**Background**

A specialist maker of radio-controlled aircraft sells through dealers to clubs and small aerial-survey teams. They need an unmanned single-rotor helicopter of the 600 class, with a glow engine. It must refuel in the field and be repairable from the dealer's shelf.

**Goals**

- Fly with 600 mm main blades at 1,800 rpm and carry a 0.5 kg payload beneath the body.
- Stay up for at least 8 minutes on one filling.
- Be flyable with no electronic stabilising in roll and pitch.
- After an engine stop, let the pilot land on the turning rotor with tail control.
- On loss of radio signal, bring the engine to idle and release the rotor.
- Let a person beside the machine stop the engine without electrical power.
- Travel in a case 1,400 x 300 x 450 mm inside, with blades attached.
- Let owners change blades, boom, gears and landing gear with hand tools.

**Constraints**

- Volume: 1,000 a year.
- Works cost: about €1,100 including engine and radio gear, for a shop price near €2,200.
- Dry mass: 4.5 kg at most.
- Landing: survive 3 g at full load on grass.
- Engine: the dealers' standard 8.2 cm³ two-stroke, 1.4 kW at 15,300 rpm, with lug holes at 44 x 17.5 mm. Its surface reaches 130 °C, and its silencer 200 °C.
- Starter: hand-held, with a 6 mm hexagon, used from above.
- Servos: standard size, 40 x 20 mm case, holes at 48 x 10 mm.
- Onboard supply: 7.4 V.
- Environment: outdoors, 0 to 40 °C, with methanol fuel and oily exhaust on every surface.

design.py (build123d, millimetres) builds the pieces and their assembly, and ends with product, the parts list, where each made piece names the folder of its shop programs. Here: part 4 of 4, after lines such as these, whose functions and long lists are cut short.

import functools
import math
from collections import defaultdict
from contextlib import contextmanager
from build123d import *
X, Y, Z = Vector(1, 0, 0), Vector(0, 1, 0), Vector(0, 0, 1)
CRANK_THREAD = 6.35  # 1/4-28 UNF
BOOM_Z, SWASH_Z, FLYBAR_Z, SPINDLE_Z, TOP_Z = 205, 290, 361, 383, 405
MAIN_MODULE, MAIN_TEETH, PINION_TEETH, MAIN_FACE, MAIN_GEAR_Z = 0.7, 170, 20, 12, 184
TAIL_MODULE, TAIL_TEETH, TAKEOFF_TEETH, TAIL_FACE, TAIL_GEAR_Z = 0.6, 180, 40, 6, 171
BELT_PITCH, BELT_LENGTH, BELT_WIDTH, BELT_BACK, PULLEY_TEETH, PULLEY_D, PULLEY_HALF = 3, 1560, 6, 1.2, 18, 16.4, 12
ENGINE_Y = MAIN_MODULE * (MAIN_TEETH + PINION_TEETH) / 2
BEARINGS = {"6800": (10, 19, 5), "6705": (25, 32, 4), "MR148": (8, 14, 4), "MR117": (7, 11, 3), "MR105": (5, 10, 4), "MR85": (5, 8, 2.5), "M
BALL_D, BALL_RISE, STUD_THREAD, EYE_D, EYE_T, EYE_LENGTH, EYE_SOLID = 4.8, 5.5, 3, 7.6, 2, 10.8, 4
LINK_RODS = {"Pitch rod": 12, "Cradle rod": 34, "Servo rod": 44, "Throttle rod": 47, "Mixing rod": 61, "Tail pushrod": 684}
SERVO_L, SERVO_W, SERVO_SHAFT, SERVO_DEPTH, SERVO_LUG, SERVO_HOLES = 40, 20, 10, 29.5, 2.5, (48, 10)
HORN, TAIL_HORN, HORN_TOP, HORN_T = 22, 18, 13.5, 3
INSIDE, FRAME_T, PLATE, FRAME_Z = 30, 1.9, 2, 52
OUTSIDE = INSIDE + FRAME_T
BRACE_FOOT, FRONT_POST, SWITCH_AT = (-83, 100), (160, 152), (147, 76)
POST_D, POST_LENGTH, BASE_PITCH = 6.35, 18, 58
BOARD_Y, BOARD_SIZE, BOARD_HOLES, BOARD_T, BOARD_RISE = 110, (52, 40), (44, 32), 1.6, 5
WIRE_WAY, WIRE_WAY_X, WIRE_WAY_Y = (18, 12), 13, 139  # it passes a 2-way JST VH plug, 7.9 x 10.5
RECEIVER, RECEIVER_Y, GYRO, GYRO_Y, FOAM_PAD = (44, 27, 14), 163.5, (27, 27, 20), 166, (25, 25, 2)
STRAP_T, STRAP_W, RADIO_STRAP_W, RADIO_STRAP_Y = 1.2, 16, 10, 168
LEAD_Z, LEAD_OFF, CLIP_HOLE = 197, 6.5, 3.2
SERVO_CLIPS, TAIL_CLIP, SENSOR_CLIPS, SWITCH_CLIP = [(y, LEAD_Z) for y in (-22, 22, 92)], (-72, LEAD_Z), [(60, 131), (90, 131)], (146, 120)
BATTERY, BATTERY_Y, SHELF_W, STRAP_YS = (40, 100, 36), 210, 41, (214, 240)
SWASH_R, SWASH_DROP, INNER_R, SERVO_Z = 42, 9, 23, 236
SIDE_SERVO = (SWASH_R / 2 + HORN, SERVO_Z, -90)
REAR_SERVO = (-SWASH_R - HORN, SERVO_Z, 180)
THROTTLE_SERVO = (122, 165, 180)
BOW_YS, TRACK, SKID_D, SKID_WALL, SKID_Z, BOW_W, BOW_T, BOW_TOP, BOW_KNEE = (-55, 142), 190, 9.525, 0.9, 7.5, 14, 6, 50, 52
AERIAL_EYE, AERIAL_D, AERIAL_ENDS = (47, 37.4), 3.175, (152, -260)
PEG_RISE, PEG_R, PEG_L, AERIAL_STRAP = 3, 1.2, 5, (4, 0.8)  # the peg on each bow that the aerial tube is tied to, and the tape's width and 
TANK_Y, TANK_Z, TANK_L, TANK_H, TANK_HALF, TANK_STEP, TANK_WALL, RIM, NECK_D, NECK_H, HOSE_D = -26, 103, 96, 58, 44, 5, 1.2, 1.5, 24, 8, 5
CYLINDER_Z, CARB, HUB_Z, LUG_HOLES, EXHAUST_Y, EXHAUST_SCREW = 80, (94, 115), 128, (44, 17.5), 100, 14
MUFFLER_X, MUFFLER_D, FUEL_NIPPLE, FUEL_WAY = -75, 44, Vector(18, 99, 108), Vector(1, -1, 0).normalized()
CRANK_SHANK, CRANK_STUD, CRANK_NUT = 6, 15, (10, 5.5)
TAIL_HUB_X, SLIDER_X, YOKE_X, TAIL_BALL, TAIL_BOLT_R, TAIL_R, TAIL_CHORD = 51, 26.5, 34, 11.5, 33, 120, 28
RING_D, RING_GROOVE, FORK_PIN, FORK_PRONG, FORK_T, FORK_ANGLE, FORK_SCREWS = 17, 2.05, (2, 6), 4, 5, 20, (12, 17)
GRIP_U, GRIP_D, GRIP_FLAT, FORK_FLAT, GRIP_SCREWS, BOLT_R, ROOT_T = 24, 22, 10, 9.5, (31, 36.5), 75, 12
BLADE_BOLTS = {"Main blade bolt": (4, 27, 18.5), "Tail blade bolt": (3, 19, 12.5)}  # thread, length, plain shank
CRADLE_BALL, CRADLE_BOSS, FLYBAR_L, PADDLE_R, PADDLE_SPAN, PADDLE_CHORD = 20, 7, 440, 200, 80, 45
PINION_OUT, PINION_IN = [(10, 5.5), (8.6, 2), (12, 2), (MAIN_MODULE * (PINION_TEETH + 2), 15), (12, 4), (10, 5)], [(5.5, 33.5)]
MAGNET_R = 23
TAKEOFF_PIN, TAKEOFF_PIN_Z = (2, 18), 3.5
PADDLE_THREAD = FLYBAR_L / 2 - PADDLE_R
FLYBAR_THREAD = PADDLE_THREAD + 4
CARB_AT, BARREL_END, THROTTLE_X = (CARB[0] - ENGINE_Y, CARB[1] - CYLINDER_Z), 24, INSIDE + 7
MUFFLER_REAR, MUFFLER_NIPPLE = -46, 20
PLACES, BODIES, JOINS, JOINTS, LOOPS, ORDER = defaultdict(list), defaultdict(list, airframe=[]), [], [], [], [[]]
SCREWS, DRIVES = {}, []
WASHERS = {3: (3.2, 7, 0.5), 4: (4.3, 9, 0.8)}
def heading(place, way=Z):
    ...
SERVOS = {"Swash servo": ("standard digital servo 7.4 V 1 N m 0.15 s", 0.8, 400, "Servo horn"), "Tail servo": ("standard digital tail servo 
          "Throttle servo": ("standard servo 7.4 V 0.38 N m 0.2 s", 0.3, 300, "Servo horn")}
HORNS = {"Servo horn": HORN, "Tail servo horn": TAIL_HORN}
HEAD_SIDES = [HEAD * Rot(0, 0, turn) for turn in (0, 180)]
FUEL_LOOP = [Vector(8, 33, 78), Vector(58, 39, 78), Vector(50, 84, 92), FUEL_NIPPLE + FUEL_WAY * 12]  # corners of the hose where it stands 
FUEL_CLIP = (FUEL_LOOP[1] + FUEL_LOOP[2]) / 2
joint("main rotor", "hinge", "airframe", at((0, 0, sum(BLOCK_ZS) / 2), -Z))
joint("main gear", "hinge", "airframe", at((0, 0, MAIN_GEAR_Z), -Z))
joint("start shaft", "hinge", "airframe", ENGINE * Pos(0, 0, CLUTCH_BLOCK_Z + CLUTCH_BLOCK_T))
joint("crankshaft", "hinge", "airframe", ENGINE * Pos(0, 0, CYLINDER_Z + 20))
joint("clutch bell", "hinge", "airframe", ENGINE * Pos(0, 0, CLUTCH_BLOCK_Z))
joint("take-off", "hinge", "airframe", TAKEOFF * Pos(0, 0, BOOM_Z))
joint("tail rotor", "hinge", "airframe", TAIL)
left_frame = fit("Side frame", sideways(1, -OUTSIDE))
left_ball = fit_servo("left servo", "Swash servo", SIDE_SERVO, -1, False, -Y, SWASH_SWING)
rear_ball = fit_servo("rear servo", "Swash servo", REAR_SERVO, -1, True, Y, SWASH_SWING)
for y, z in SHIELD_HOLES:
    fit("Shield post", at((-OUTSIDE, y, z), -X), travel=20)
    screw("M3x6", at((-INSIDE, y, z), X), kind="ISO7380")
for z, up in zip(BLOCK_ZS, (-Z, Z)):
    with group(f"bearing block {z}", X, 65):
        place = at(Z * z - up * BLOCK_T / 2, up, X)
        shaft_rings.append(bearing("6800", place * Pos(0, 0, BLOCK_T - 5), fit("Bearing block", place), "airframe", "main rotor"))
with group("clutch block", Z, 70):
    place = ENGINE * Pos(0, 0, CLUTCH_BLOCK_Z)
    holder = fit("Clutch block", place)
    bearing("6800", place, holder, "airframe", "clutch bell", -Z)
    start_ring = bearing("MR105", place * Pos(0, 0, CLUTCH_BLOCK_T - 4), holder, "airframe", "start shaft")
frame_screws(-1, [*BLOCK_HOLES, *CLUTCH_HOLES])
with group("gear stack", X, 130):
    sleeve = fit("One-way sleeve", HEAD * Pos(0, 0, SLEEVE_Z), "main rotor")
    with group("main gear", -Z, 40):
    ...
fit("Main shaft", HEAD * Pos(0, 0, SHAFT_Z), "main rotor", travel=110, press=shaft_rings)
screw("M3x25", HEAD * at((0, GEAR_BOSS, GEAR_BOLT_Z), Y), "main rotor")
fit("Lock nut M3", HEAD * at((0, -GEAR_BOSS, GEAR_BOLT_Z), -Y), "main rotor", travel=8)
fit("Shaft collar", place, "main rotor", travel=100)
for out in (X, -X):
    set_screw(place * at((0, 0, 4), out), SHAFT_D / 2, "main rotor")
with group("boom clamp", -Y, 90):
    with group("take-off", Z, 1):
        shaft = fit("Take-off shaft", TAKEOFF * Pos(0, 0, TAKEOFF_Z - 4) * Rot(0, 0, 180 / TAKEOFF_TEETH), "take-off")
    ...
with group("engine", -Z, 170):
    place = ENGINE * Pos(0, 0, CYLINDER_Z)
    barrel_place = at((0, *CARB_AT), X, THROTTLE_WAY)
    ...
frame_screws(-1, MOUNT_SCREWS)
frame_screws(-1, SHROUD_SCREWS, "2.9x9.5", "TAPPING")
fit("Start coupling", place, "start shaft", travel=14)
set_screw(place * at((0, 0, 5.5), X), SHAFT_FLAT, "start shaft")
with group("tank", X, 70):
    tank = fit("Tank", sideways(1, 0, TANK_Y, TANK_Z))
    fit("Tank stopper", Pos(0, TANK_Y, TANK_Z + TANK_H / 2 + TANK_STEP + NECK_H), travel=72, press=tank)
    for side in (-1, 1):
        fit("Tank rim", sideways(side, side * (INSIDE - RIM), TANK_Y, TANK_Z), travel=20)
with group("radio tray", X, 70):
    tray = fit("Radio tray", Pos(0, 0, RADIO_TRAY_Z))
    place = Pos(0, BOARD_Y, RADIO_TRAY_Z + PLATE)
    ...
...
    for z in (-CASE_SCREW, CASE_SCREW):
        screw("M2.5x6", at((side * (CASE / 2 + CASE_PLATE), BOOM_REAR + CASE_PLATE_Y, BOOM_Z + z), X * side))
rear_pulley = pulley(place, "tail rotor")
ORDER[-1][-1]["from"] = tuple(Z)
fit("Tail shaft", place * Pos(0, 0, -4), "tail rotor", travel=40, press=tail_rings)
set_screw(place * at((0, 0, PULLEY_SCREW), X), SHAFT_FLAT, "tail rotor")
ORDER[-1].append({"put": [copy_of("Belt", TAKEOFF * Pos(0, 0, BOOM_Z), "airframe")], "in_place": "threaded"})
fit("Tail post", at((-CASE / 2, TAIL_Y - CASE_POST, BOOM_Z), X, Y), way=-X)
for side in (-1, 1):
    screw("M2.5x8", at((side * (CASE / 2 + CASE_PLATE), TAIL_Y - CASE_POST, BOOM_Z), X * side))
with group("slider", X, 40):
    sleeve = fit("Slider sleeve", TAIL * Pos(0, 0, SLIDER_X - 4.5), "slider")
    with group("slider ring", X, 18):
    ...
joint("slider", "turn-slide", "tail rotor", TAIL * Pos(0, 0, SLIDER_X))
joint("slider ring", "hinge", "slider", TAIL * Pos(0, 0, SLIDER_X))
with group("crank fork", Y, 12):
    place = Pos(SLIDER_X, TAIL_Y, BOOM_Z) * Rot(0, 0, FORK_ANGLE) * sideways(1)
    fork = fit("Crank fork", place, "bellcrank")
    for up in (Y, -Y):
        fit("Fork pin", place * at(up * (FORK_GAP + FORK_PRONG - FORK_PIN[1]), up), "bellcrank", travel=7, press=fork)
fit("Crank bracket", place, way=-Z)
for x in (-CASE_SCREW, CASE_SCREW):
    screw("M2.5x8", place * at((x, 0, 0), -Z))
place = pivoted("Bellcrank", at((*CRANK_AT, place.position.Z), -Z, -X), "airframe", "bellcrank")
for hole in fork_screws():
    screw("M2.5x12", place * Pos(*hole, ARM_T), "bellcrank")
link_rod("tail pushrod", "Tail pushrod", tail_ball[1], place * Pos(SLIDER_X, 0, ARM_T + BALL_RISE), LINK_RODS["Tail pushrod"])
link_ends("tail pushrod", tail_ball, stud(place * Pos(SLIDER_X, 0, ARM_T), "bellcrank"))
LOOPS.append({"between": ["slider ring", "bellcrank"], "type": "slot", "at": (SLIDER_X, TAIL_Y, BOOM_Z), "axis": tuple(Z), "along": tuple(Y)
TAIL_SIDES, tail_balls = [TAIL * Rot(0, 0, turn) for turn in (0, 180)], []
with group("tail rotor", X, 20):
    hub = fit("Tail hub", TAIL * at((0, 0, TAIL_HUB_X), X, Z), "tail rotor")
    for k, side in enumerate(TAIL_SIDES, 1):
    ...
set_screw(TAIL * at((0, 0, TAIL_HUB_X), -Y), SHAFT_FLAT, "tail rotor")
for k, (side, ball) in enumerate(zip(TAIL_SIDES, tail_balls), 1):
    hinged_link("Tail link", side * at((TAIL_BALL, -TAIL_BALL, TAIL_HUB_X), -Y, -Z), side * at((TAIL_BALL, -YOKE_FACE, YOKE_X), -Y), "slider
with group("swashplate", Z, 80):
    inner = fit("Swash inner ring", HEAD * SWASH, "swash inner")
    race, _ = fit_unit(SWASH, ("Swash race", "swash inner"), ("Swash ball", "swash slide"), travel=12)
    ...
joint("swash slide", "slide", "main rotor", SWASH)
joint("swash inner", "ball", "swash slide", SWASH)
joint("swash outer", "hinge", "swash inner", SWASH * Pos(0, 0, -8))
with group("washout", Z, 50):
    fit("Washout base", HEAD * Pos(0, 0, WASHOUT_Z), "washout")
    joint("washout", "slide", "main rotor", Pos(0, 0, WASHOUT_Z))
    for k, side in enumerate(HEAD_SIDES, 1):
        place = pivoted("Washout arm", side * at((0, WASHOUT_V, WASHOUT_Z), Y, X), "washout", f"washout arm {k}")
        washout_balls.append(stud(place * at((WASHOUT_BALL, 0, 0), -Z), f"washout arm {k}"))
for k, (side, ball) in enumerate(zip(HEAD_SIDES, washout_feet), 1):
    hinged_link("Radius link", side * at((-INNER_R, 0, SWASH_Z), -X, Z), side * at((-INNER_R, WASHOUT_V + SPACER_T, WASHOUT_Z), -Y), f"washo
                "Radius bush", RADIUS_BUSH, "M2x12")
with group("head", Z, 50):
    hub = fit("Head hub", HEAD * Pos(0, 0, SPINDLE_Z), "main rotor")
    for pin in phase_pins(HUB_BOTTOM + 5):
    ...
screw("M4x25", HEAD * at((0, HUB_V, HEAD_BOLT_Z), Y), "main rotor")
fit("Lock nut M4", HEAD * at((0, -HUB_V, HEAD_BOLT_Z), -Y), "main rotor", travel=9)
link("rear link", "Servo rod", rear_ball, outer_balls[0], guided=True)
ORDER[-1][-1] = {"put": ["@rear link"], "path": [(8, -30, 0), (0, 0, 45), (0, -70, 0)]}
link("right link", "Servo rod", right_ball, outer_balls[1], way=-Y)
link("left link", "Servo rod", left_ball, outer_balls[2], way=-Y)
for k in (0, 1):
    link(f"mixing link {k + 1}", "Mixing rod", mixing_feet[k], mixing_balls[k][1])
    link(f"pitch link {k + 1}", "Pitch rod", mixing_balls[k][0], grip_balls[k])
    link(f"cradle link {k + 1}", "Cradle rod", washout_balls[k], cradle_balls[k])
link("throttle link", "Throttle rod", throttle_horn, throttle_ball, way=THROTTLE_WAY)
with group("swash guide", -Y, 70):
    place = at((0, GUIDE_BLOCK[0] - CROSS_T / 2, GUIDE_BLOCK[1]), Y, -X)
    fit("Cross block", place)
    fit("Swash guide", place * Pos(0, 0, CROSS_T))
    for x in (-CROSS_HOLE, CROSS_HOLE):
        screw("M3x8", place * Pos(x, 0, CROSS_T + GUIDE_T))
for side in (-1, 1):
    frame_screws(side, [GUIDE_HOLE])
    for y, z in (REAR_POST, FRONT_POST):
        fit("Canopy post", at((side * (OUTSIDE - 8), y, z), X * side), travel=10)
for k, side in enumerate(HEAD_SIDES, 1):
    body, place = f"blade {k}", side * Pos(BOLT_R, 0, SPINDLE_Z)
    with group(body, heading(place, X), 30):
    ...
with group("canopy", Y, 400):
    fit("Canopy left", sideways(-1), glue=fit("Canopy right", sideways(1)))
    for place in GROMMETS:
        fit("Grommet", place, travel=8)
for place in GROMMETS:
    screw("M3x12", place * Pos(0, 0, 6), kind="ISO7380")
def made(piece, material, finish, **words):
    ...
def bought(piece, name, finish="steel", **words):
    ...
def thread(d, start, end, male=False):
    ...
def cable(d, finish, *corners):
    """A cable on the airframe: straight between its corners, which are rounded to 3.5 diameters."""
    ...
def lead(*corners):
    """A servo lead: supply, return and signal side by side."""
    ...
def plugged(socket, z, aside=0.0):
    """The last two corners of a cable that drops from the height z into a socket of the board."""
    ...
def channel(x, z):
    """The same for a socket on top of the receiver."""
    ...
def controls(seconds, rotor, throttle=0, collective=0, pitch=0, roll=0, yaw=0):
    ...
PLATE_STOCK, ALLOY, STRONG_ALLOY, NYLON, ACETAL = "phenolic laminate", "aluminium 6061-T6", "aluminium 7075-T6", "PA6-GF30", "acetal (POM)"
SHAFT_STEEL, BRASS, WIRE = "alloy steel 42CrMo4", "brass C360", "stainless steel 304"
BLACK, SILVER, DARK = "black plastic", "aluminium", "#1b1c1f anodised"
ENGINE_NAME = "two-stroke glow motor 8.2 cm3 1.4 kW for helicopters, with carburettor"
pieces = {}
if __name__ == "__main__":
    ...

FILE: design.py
    for entry in [
        *[made(name, PLATE_STOCK, "#1c1d1f plastic") for name in ("Base plate", "Radio tray", "Battery tray", "Horizontal fin", "Vertical fin", "Root plate")],
        *[made(name, ALLOY, SILVER) for name in ("Bearing block", "Clutch block", "Engine mount", "Frame spacer", "Servo nut plate", "Fan hub", "Start coupling", "Gear hub", "Shaft collar",
                                                 "Pulley", "Pulley flange", "Brace end", "Fin clamp", "Tail clamp", "Tail plate", "Tail post", "Crank bracket", "Swash inner ring", "Pitch arm",
                                                 "Shield post", "Tank shield")],
        *[made(name, ALLOY, DARK) for name in ("Cross block", "Servo spacer", "Skid", "Boom", "Brace", "Bellcrank", "Slider ring", "Pitch yoke", "Tail grip", "Swash outer ring",
                                               "Washout arm", "Mixing arm", "Washout base", "Head button", "Flybar carrier", "Flybar cradle", "Tray rail", "Crank fork", "Root spacer")],
        made("Canopy post", ALLOY, SILVER, threads=[thread(3, Z * 6.4, Z * 0, True)]),
        made("Clutch bell", ALLOY, SILVER, threads=[thread(10, Z * 26, Z * 16)]),
        made("Side frame", STRONG_ALLOY, DARK), made("Head hub", STRONG_ALLOY, DARK), made("Swash guide", STRONG_ALLOY, DARK), made("Main grip", STRONG_ALLOY, SILVER),
        *[made(name, NYLON, BLACK) for name in ("Landing bow", "Fan", "Shroud left", "Shroud right", "Boom clamp left", "Boom clamp right")],
        made("Paddle", NYLON, "#505258 plastic", threads=[thread(3, X * 0, X * (PADDLE_THREAD + 0.5))]), made("Tail blade", NYLON, "#3a6db0 plastic"),
        made("Rod guide", "PA6", BLACK), made("Tail link", "PA6", BLACK, flexible=True), made("Radius link", "PA6", BLACK, flexible=True),
        *[made(name, ACETAL, "#e6e4d8 plastic") for name in ("Main gear", "Tail drive gear")],
        made("Take-off gear", ACETAL, BLACK), made("Clutch liner", PLATE_STOCK, "#6b4a2b plastic"),
        made("Tank", "HDPE", "#d9604a plastic"), made("Tank rim", "rubber NBR", "black rubber"),
        # The canopy's ears spring over their posts
        *[made(name, "PETG", "#eda23f paint", flexible=True) for name in ("Canopy left", "Canopy right")],
        *[made(name, SHAFT_STEEL, "steel") for name in ("Main shaft", "Spindle", "Take-off shaft", "Tail shaft")],
        *[made(name, SHAFT_STEEL, "blackened steel") for name in ("Clutch", "Tail hub")],
        *[made(name, "bearing steel 100Cr6", "steel") for name in ("One-way sleeve", "Start shaft")],
        made("Pinion", SHAFT_STEEL, "blackened steel", threads=[thread(10, Z * PINION_OUT[0][1], Z * 0, True)]),
        *[made(name, BRASS, "brass") for name in ("Slider sleeve", "Link bush", "Radius bush", "Pivot spacer", "Grip spacer", "Blade bush", "Nose weight")],
        made("Flybar", WIRE, "stainless steel", threads=[thread(3, Z * FLYBAR_THREAD, Z * 0, True), thread(3, Z * (FLYBAR_L - FLYBAR_THREAD), Z * FLYBAR_L, True)]),
        *[made(name, WIRE, "stainless steel") for name in LINK_RODS],
        made("Hub bush", "phosphor bronze", "bronze"),
        made("Main blade", "beech", "#2f62a8 paint"), made("Trailing edge", "cedar", "#2f62a8 paint"), made("Regulator board", "FR4", "green"),
        *[bought(piece, standard) for piece, standard in SCREWS.items()],
        *[bought(f"Lock nut {size}", f"ISO10511 {size}") for size in ("M2.5", "M3", "M4")],
        *[bought(f"Thick washer {size}", f"thick washer DIN 7349 {size}", material="steel C45") for size in ("M3", "M4")],
        bought("Thin nut M3", "ISO4035 M3"), bought("Guide pin", "ISO2338 2x30"), bought("Fork pin", "ISO2338 {}x{}".format(*FORK_PIN)),
        bought("Spring pin", "slotted spring pin ISO 8752 {} x {}".format(*TAKEOFF_PIN), material="spring steel"),
        *[bought(f"Washer M{d}", f"ISO7089 M{d}") for d in WASHERS],
        *[bought(piece, f"shanked socket cap blade bolt M{d} x {length}, class 12.9", "blackened steel", material=SHAFT_STEEL, threads=[thread(d, Z * -shank, Z * -length, True)])
          for piece, (d, length, shank) in BLADE_BOLTS.items()],
        bought("Crank nut", "crankshaft nut 1/4-28 UNF", material="steel C45", threads=[thread(CRANK_THREAD, Z * CRANK_NUT[1], Z * 0)]),
        bought("Slot filler", "epoxy resin filler", "#2f62a8 paint", material="resin"),
        bought("Magnet", "MAGNET 4x1.5"), bought("Damper", "ORING 8x2.5", "black rubber"),
        bought("Switch", "miniature toggle switch 6 A with M6 bush", grams=5, threads=[{**thread(6, Z * 5, Z * -FRAME_T, True), "pitch": 0.75}]),
        bought("Switch nut", "panel nut M6 x 0.75", material="brass C360", threads=[{**thread(6, Z * 1.6, Z * 0), "pitch": 0.75}]),
        bought("Aerial tube", "nylon aerial tube 1/8 inch", "#8d9296 plastic", material="PA6", flexible=True),
        bought("Aerial strap", f"waxed polyester lacing tape {AERIAL_STRAP[0]} mm", "black fabric", material="fabric"),
        *[bought(f"{size} {ring} ring", "BEARING 6800" if size == "6800" else "ball bearing {}ZZ {} x {} x {}".format(size, *sizes), material="bearing steel 100Cr6")
          for size, sizes in BEARINGS.items() for ring in ("outer", "inner")],
        *[bought(name, "thrust ball bearing 8 x 14 x 5", grams=1.5) for name in ("Thrust race", "Thrust cage")],
        *[bought(name, "thrust ball bearing F5-10M 5 x 10 x 4", grams=0.6) for name in ("Tail thrust race", "Tail thrust cage")],
        *[bought(name, "spherical plain bearing GE10C 10 x 19 x 9", grams=6) for name in ("Swash race", "Swash ball")],
        bought("One-way bearing", "one-way roller clutch bearing HF1216 12 x 18 x 16", grams=11), bought("Starter bearing", "one-way roller clutch bearing HF0612 6 x 10 x 12", grams=3),
        bought("Thrust washer", "shim ring DIN 988 10 x 14 x 1", material="steel C45"), bought("Gear spacer", "shim ring 10 x 13 x 0.5", material="steel C45"),
        bought("Damper ring", "support ring 8 x 11 x 2", material="steel C45"),
        *[bought(piece, name, grams=grams, threads=[thread(3, Z * 0, -Z * STUD_THREAD, True)])
          for piece, name, grams in (("Ball stud", "ball stud 4.8 mm, M3", 0.7), ("Guide stud", "ball stud 4.8 mm, M3, with anti-rotation pin", 1.3))],
        bought("Ball link", "nylon ball link 4.8 mm, M2", BLACK, material="PA6", flexible=True, threads=[thread(2, X * EYE_LENGTH, X * (EYE_SOLID + 0.5))]),
        *[bought(kind + " case", name, BLACK, grams=47) for kind, (name, *_) in SERVOS.items()],
        *[bought(kind + " output", name, grams=1.5, threads=[thread(3, Z * (HORN_TOP - 1), Z * (HORN_TOP - 7))]) for kind, (name, *_) in SERVOS.items()],
        *[bought(piece, f"aluminium servo arm 25-tooth spline, {reach} mm", DARK, grams=1.5, threads=[thread(3, (reach, 0, HORN_TOP), (reach, 0, HORN_TOP - HORN_T))])
          for piece, reach in HORNS.items()],
        bought("Engine", ENGINE_NAME, "#77808c paint", grams=330, threads=[thread(3, (-22, EXHAUST_Y - ENGINE_Y, z), (-13, EXHAUST_Y - ENGINE_Y, z)) for z in (-EXHAUST_SCREW, EXHAUST_SCREW)]),
        bought("Crankshaft", ENGINE_NAME, grams=68, threads=[thread(CRANK_THREAD, Z * (HUB_Z - CYLINDER_Z + CRANK_SHANK), Z * (HUB_Z - CYLINDER_Z + CRANK_STUD), True)]),
        bought("Throttle barrel", ENGINE_NAME, grams=8, threads=[thread(3, Z * BARREL_END, Z * (BARREL_END - 7))]),
        bought("Throttle arm", f"long-reach carburettor arm {HORN} mm", DARK, material=ALLOY, threads=[thread(3, (HORN, 0, THROTTLE_X), (HORN, 0, THROTTLE_X - HORN_T))]),
        bought("Muffler", "muffler for 50-size helicopter engines, with pressure nipple", SILVER, grams=170),
        bought("Exhaust deflector", "silicone exhaust deflector 11 mm", "black rubber", material="silicone"), bought("Hose clip", "spring band hose clip 14 mm", material="spring steel"),
        bought("Tank stopper", "fuel tank stopper with clunk pickup and two elbows", "black rubber", material="silicone", grams=18),
        bought("Belt", f"timing belt {BELT_LENGTH}-3M-{BELT_WIDTH}", "black rubber", material="rubber CR", grams=22),
        bought("Skid plug", "tube plug for 3/8 inch tube", BLACK, material="TPE"), bought("Grommet", "rubber grommet 3 x 6 x 9", "black rubber", material="rubber"),
        bought("Battery", "lithium polymer battery 2S 7.4 V 6600 mAh with protection and thermistor", "#30343c plastic", grams=315),
        *[bought(piece, f"hook-and-loop strap {width} mm", "black fabric", material="fabric") for piece, width in (("Battery strap", STRAP_W), ("Radio strap", RADIO_STRAP_W))],
        bought("Servo grommet", "rubber mounting grommet 3.4 x 4.4 x 6.5", "black rubber", material="rubber NBR"), bought("Servo eyelet", "flanged brass eyelet 2.6 x 3.4 x 4.9", "brass", material="brass C260"),
        bought("Receiver", "9-channel radio receiver 7.4 V with failsafe and a 15 A power input", BLACK, grams=35), bought("Gyro", "heading-hold gyro 7.4 V", "#6e6f68 plastic", grams=27),
        bought("Foam pad", "double-sided foam pad 25 x 25 x 2", "black foam", material="foam"), bought("Hall sensor", "Hall switch probe 4 mm, 5 V", BLACK, grams=0.4),
        bought("Board standoff", "hexagon standoff M2.5 x 5, male and female", "brass", material=BRASS, threads=[thread(2.5, Z * 0, Z * -6, True), thread(2.5, Z * BOARD_RISE, Z * (BOARD_RISE - 4))]),
        bought("Wire clip", "push-mount wire clip 4 mm", BLACK, material="PA6", flexible=True), bought("Fuel clip", "shut-off pinch clip for 5 mm hose", "#e8e6dc plastic", material=ACETAL),
    ]:
        pieces.update(entry)

    # Rails
    #   7.4 V, 10 A: the 2-cell battery (20 A) feeds the board's 15 A fuse and power transistor over 18 AWG wires and 10 A plugs; the board feeds the throttle servo and the receiver's power input
    #     at stall: three swash servos 1.5 A each, tail servo 2.5 A, throttle servo 0.7 A, receiver and gyro 0.2 A; 7.9 A in all
    #   5 V, 50 mA: the board's regulator feeds the governor and the Hall sensor
    # Stops
    #   the switch only holds the transistor off, so a broken switch or wire leaves the controls alive
    #   the radio's throttle cut stops the engine, and so does the clip on the fuel hose, without any power
    #   once the battery has stayed below 6.6 V for two seconds, the board sets the throttle to idle
    # Signals, each on a three-wire lead
    #   left, right and rear servos: the receiver; tail servo: the gyro, which hangs on the receiver
    #   throttle servo: the governor on the board, from the receiver's throttle channel and the Hall sensor at the fan
    #   at the board both throttle leads end in 3-way JST XH plugs, and the sensor's lead in a 3-way JST PH that fits no other socket
    #   each servo has its driver and potentiometer inside; without a signal the receiver sets the throttle to idle
    # The engine draws fuel through one silicone hose, and the muffler presses on the tank through the other; the glow plug is lit from outside for the start
    WIRE_D, RED, WHITE = 1.8, "red plastic", "#e8e6dc plastic"
    BESIDE, ELBOW_Z, HALL_Y = OUTSIDE + LEAD_OFF, TANK_Z + TANK_H / 2 + TANK_STEP + NECK_H + 7, ENGINE_Y - MAGNET_R
    cables = [
        *[cable(WIRE_D, colour, (x - 12, BATTERY_Y - BATTERY[1] / 2, 130), (x - 12, WIRE_WAY_Y + 3, 130), (x - 12, WIRE_WAY_Y + 3, 210), *plugged("battery", 210, x))
          for x, colour in ((-2, RED), (2, BLACK))],
        *[cable(1.2, RED, (16, SWITCH_AT[0] + 2 * k, SWITCH_AT[1] + 0.4), (16, SWITCH_AT[0] + 2 * k, 86), (INSIDE - LEAD_OFF, SWITCH_CLIP[0] + 0.7 * k, 108), (INSIDE - LEAD_OFF, SWITCH_CLIP[0] + 0.7 * k, 132),
                (12 + 1.25 * k, WIRE_WAY_Y + 3, 168), (12 + 1.25 * k, WIRE_WAY_Y + 3, 208), *plugged("switch", 208, 1.25 * k)) for k in (-1, 1)],
        *[cable(WIRE_D, colour, *channel(x, 212)[::-1], *plugged("supply", 212, x)) for x, colour in ((-2, RED), (2, BLACK))],
        *[wire for side in (-1, 1) for wire in lead((side * 16, SIDE_SERVO[0], SERVO_Z + SERVO_SHAFT), (side * 16, SIDE_SERVO[0], 255), (side * 16, 80, 246), *channel(side * 7, 213))],
        *lead((-44, REAR_SERVO[0] + SERVO_SHAFT, SERVO_Z), (-44, -46, SERVO_Z), (-BESIDE, -38, LEAD_Z), (-BESIDE, 106, LEAD_Z), (-BESIDE, 118, 212), *channel(-14, 212)),
        *lead((44, -107.2, 166.1), (44, -112, 176.4), (BESIDE, -90, LEAD_Z), (BESIDE, 106, LEAD_Z), (BESIDE, 118, 212), (19, WIRE_WAY_Y, 211), (19, WIRE_WAY_Y, 170), (19, 158, 170), (13.5, 158, 170)),
        *lead((-13.5, 158, 170), (-19, 158, 170), (-19, WIRE_WAY_Y + 3, 170), (-19, WIRE_WAY_Y + 3, 207), *channel(-19, 207)),
        *lead(*channel(17, 212)[::-1], *plugged("throttle channel", 214)),
        *lead((9, THROTTLE_SERVO[0] + SERVO_SHAFT, 168), (9, WIRE_WAY_Y - 1, 168), (6, WIRE_WAY_Y - 2, 206), *plugged("throttle servo", 206)),
        # The sensor's lead passes the clutch on the outside of the left frame
        *lead((0, HALL_Y, HUB_Z - 8), (0, HALL_Y, 112), (-20, 36, 112), (-BESIDE, 36, 112), (-BESIDE, 50, SENSOR_CLIPS[0][1]), (-BESIDE, 98, SENSOR_CLIPS[1][1]), (-BESIDE, 120, 165), (-19, 120, 165),
              (-19, WIRE_WAY_Y - 3, 165), (-19, WIRE_WAY_Y - 3, 206), *plugged("sensor", 206)),
        cable(1, "grey plastic", (-14, RECEIVER_Y + 13.5, 191), (-14, 184, 191), (-20, 184, 150), (-BESIDE, 182, 140), (-BESIDE, 170, 84), (-AERIAL_EYE[0], 164, AERIAL_EYE[1]),
              (-AERIAL_EYE[0], AERIAL_ENDS[0], AERIAL_EYE[1])),
        cable(HOSE_D, WHITE, (5, TANK_Y + 9, ELBOW_Z), (5, TANK_Y + 15, ELBOW_Z), (8, 4, 141.5), (8, 32, 141.5), *FUEL_LOOP[:2], FUEL_CLIP, *FUEL_LOOP[2:], FUEL_NIPPLE),
        cable(HOSE_D, WHITE, (-14, TANK_Y, ELBOW_Z), (-50, TANK_Y, ELBOW_Z), (MUFFLER_X, MUFFLER_NIPPLE, 140), (MUFFLER_X, MUFFLER_NIPPLE, CYLINDER_Z + MUFFLER_D / 2 + 6)),
    ]
    product = {
        "name": "Unmanned single-rotor helicopter, 600 class",
        "yearly": 1000,
        "pieces": pieces,
        "bodies": dict(BODIES),
        "joins": JOINS,
        "joints": JOINTS,
        "loops": LOOPS,
        # Power runs from the crankshaft to both rotors; the couples are counted from the main rotor
        "couples": [
            {"follows": "main gear", "drive": "main rotor", "ratio": 1, "between": ["One-way bearing-1", "One-way sleeve-1"], "friction": True},
            {"follows": "clutch bell", "drive": "main gear", "ratio": MAIN_TEETH / PINION_TEETH, "between": ["Pinion-1", "Main gear-1"]},
            {"follows": "crankshaft", "drive": "clutch bell", "ratio": 1, "between": ["Clutch-1", "Clutch liner-1"], "friction": True},
            {"follows": "take-off", "drive": "main rotor", "ratio": TAIL_TEETH / TAKEOFF_TEETH, "between": ["Take-off gear-1", "Tail drive gear-1"]},
            {"follows": "tail rotor", "drive": "take-off", "ratio": 1, "between": [rear_pulley, front_pulley], "belt": "Belt-1"},
        ],
        "drives": [{"joint": "main rotor", "by": [engine, crankshaft], "rated": 6, "peak": 7.4, "speed": 1800 * 6}, *DRIVES],
        # The load hangs on the base plate's front bar, where it balances the tail
        "tools": [{"on": "Base plate-1", "at": (0, sum(BOW_YS) / 2 + BASE_PITCH / 2, BOW_TOP), "payload_kg": 0.5}],
        "balances": True,
        "cables": cables,
        "order": ORDER[0],
        "show": [
            controls(1, 120, throttle=35, yaw=-6),
            controls(1.2, 400, throttle=40, collective=23, yaw=-12),
            controls(1.2, 760, throttle=35, collective=12, pitch=30, yaw=-23),
            controls(1.2, 1120, throttle=35, collective=12, roll=26, yaw=16),
            controls(1.4, 1440),
        ],
        "spec": {"grams": 3450, "volts": 7.4, "size": [None, None, 410], "hot": {engine: 130, muffler: 200},
                 "loads": [{"on": f"{grip}-{k}", "newtons": pull, "way": heading(side, X), "at": tuple((side * Pos(bolt)).position)}
                           for grip, pull, sides, bolt in (("Main grip", 2100, HEAD_SIDES, (BOLT_R, 0, SPINDLE_Z)), ("Tail grip", 470, TAIL_SIDES, (TAIL_BOLT_R, 0, TAIL_HUB_X)))
                           for k, side in enumerate(sides, 1)]},
    }
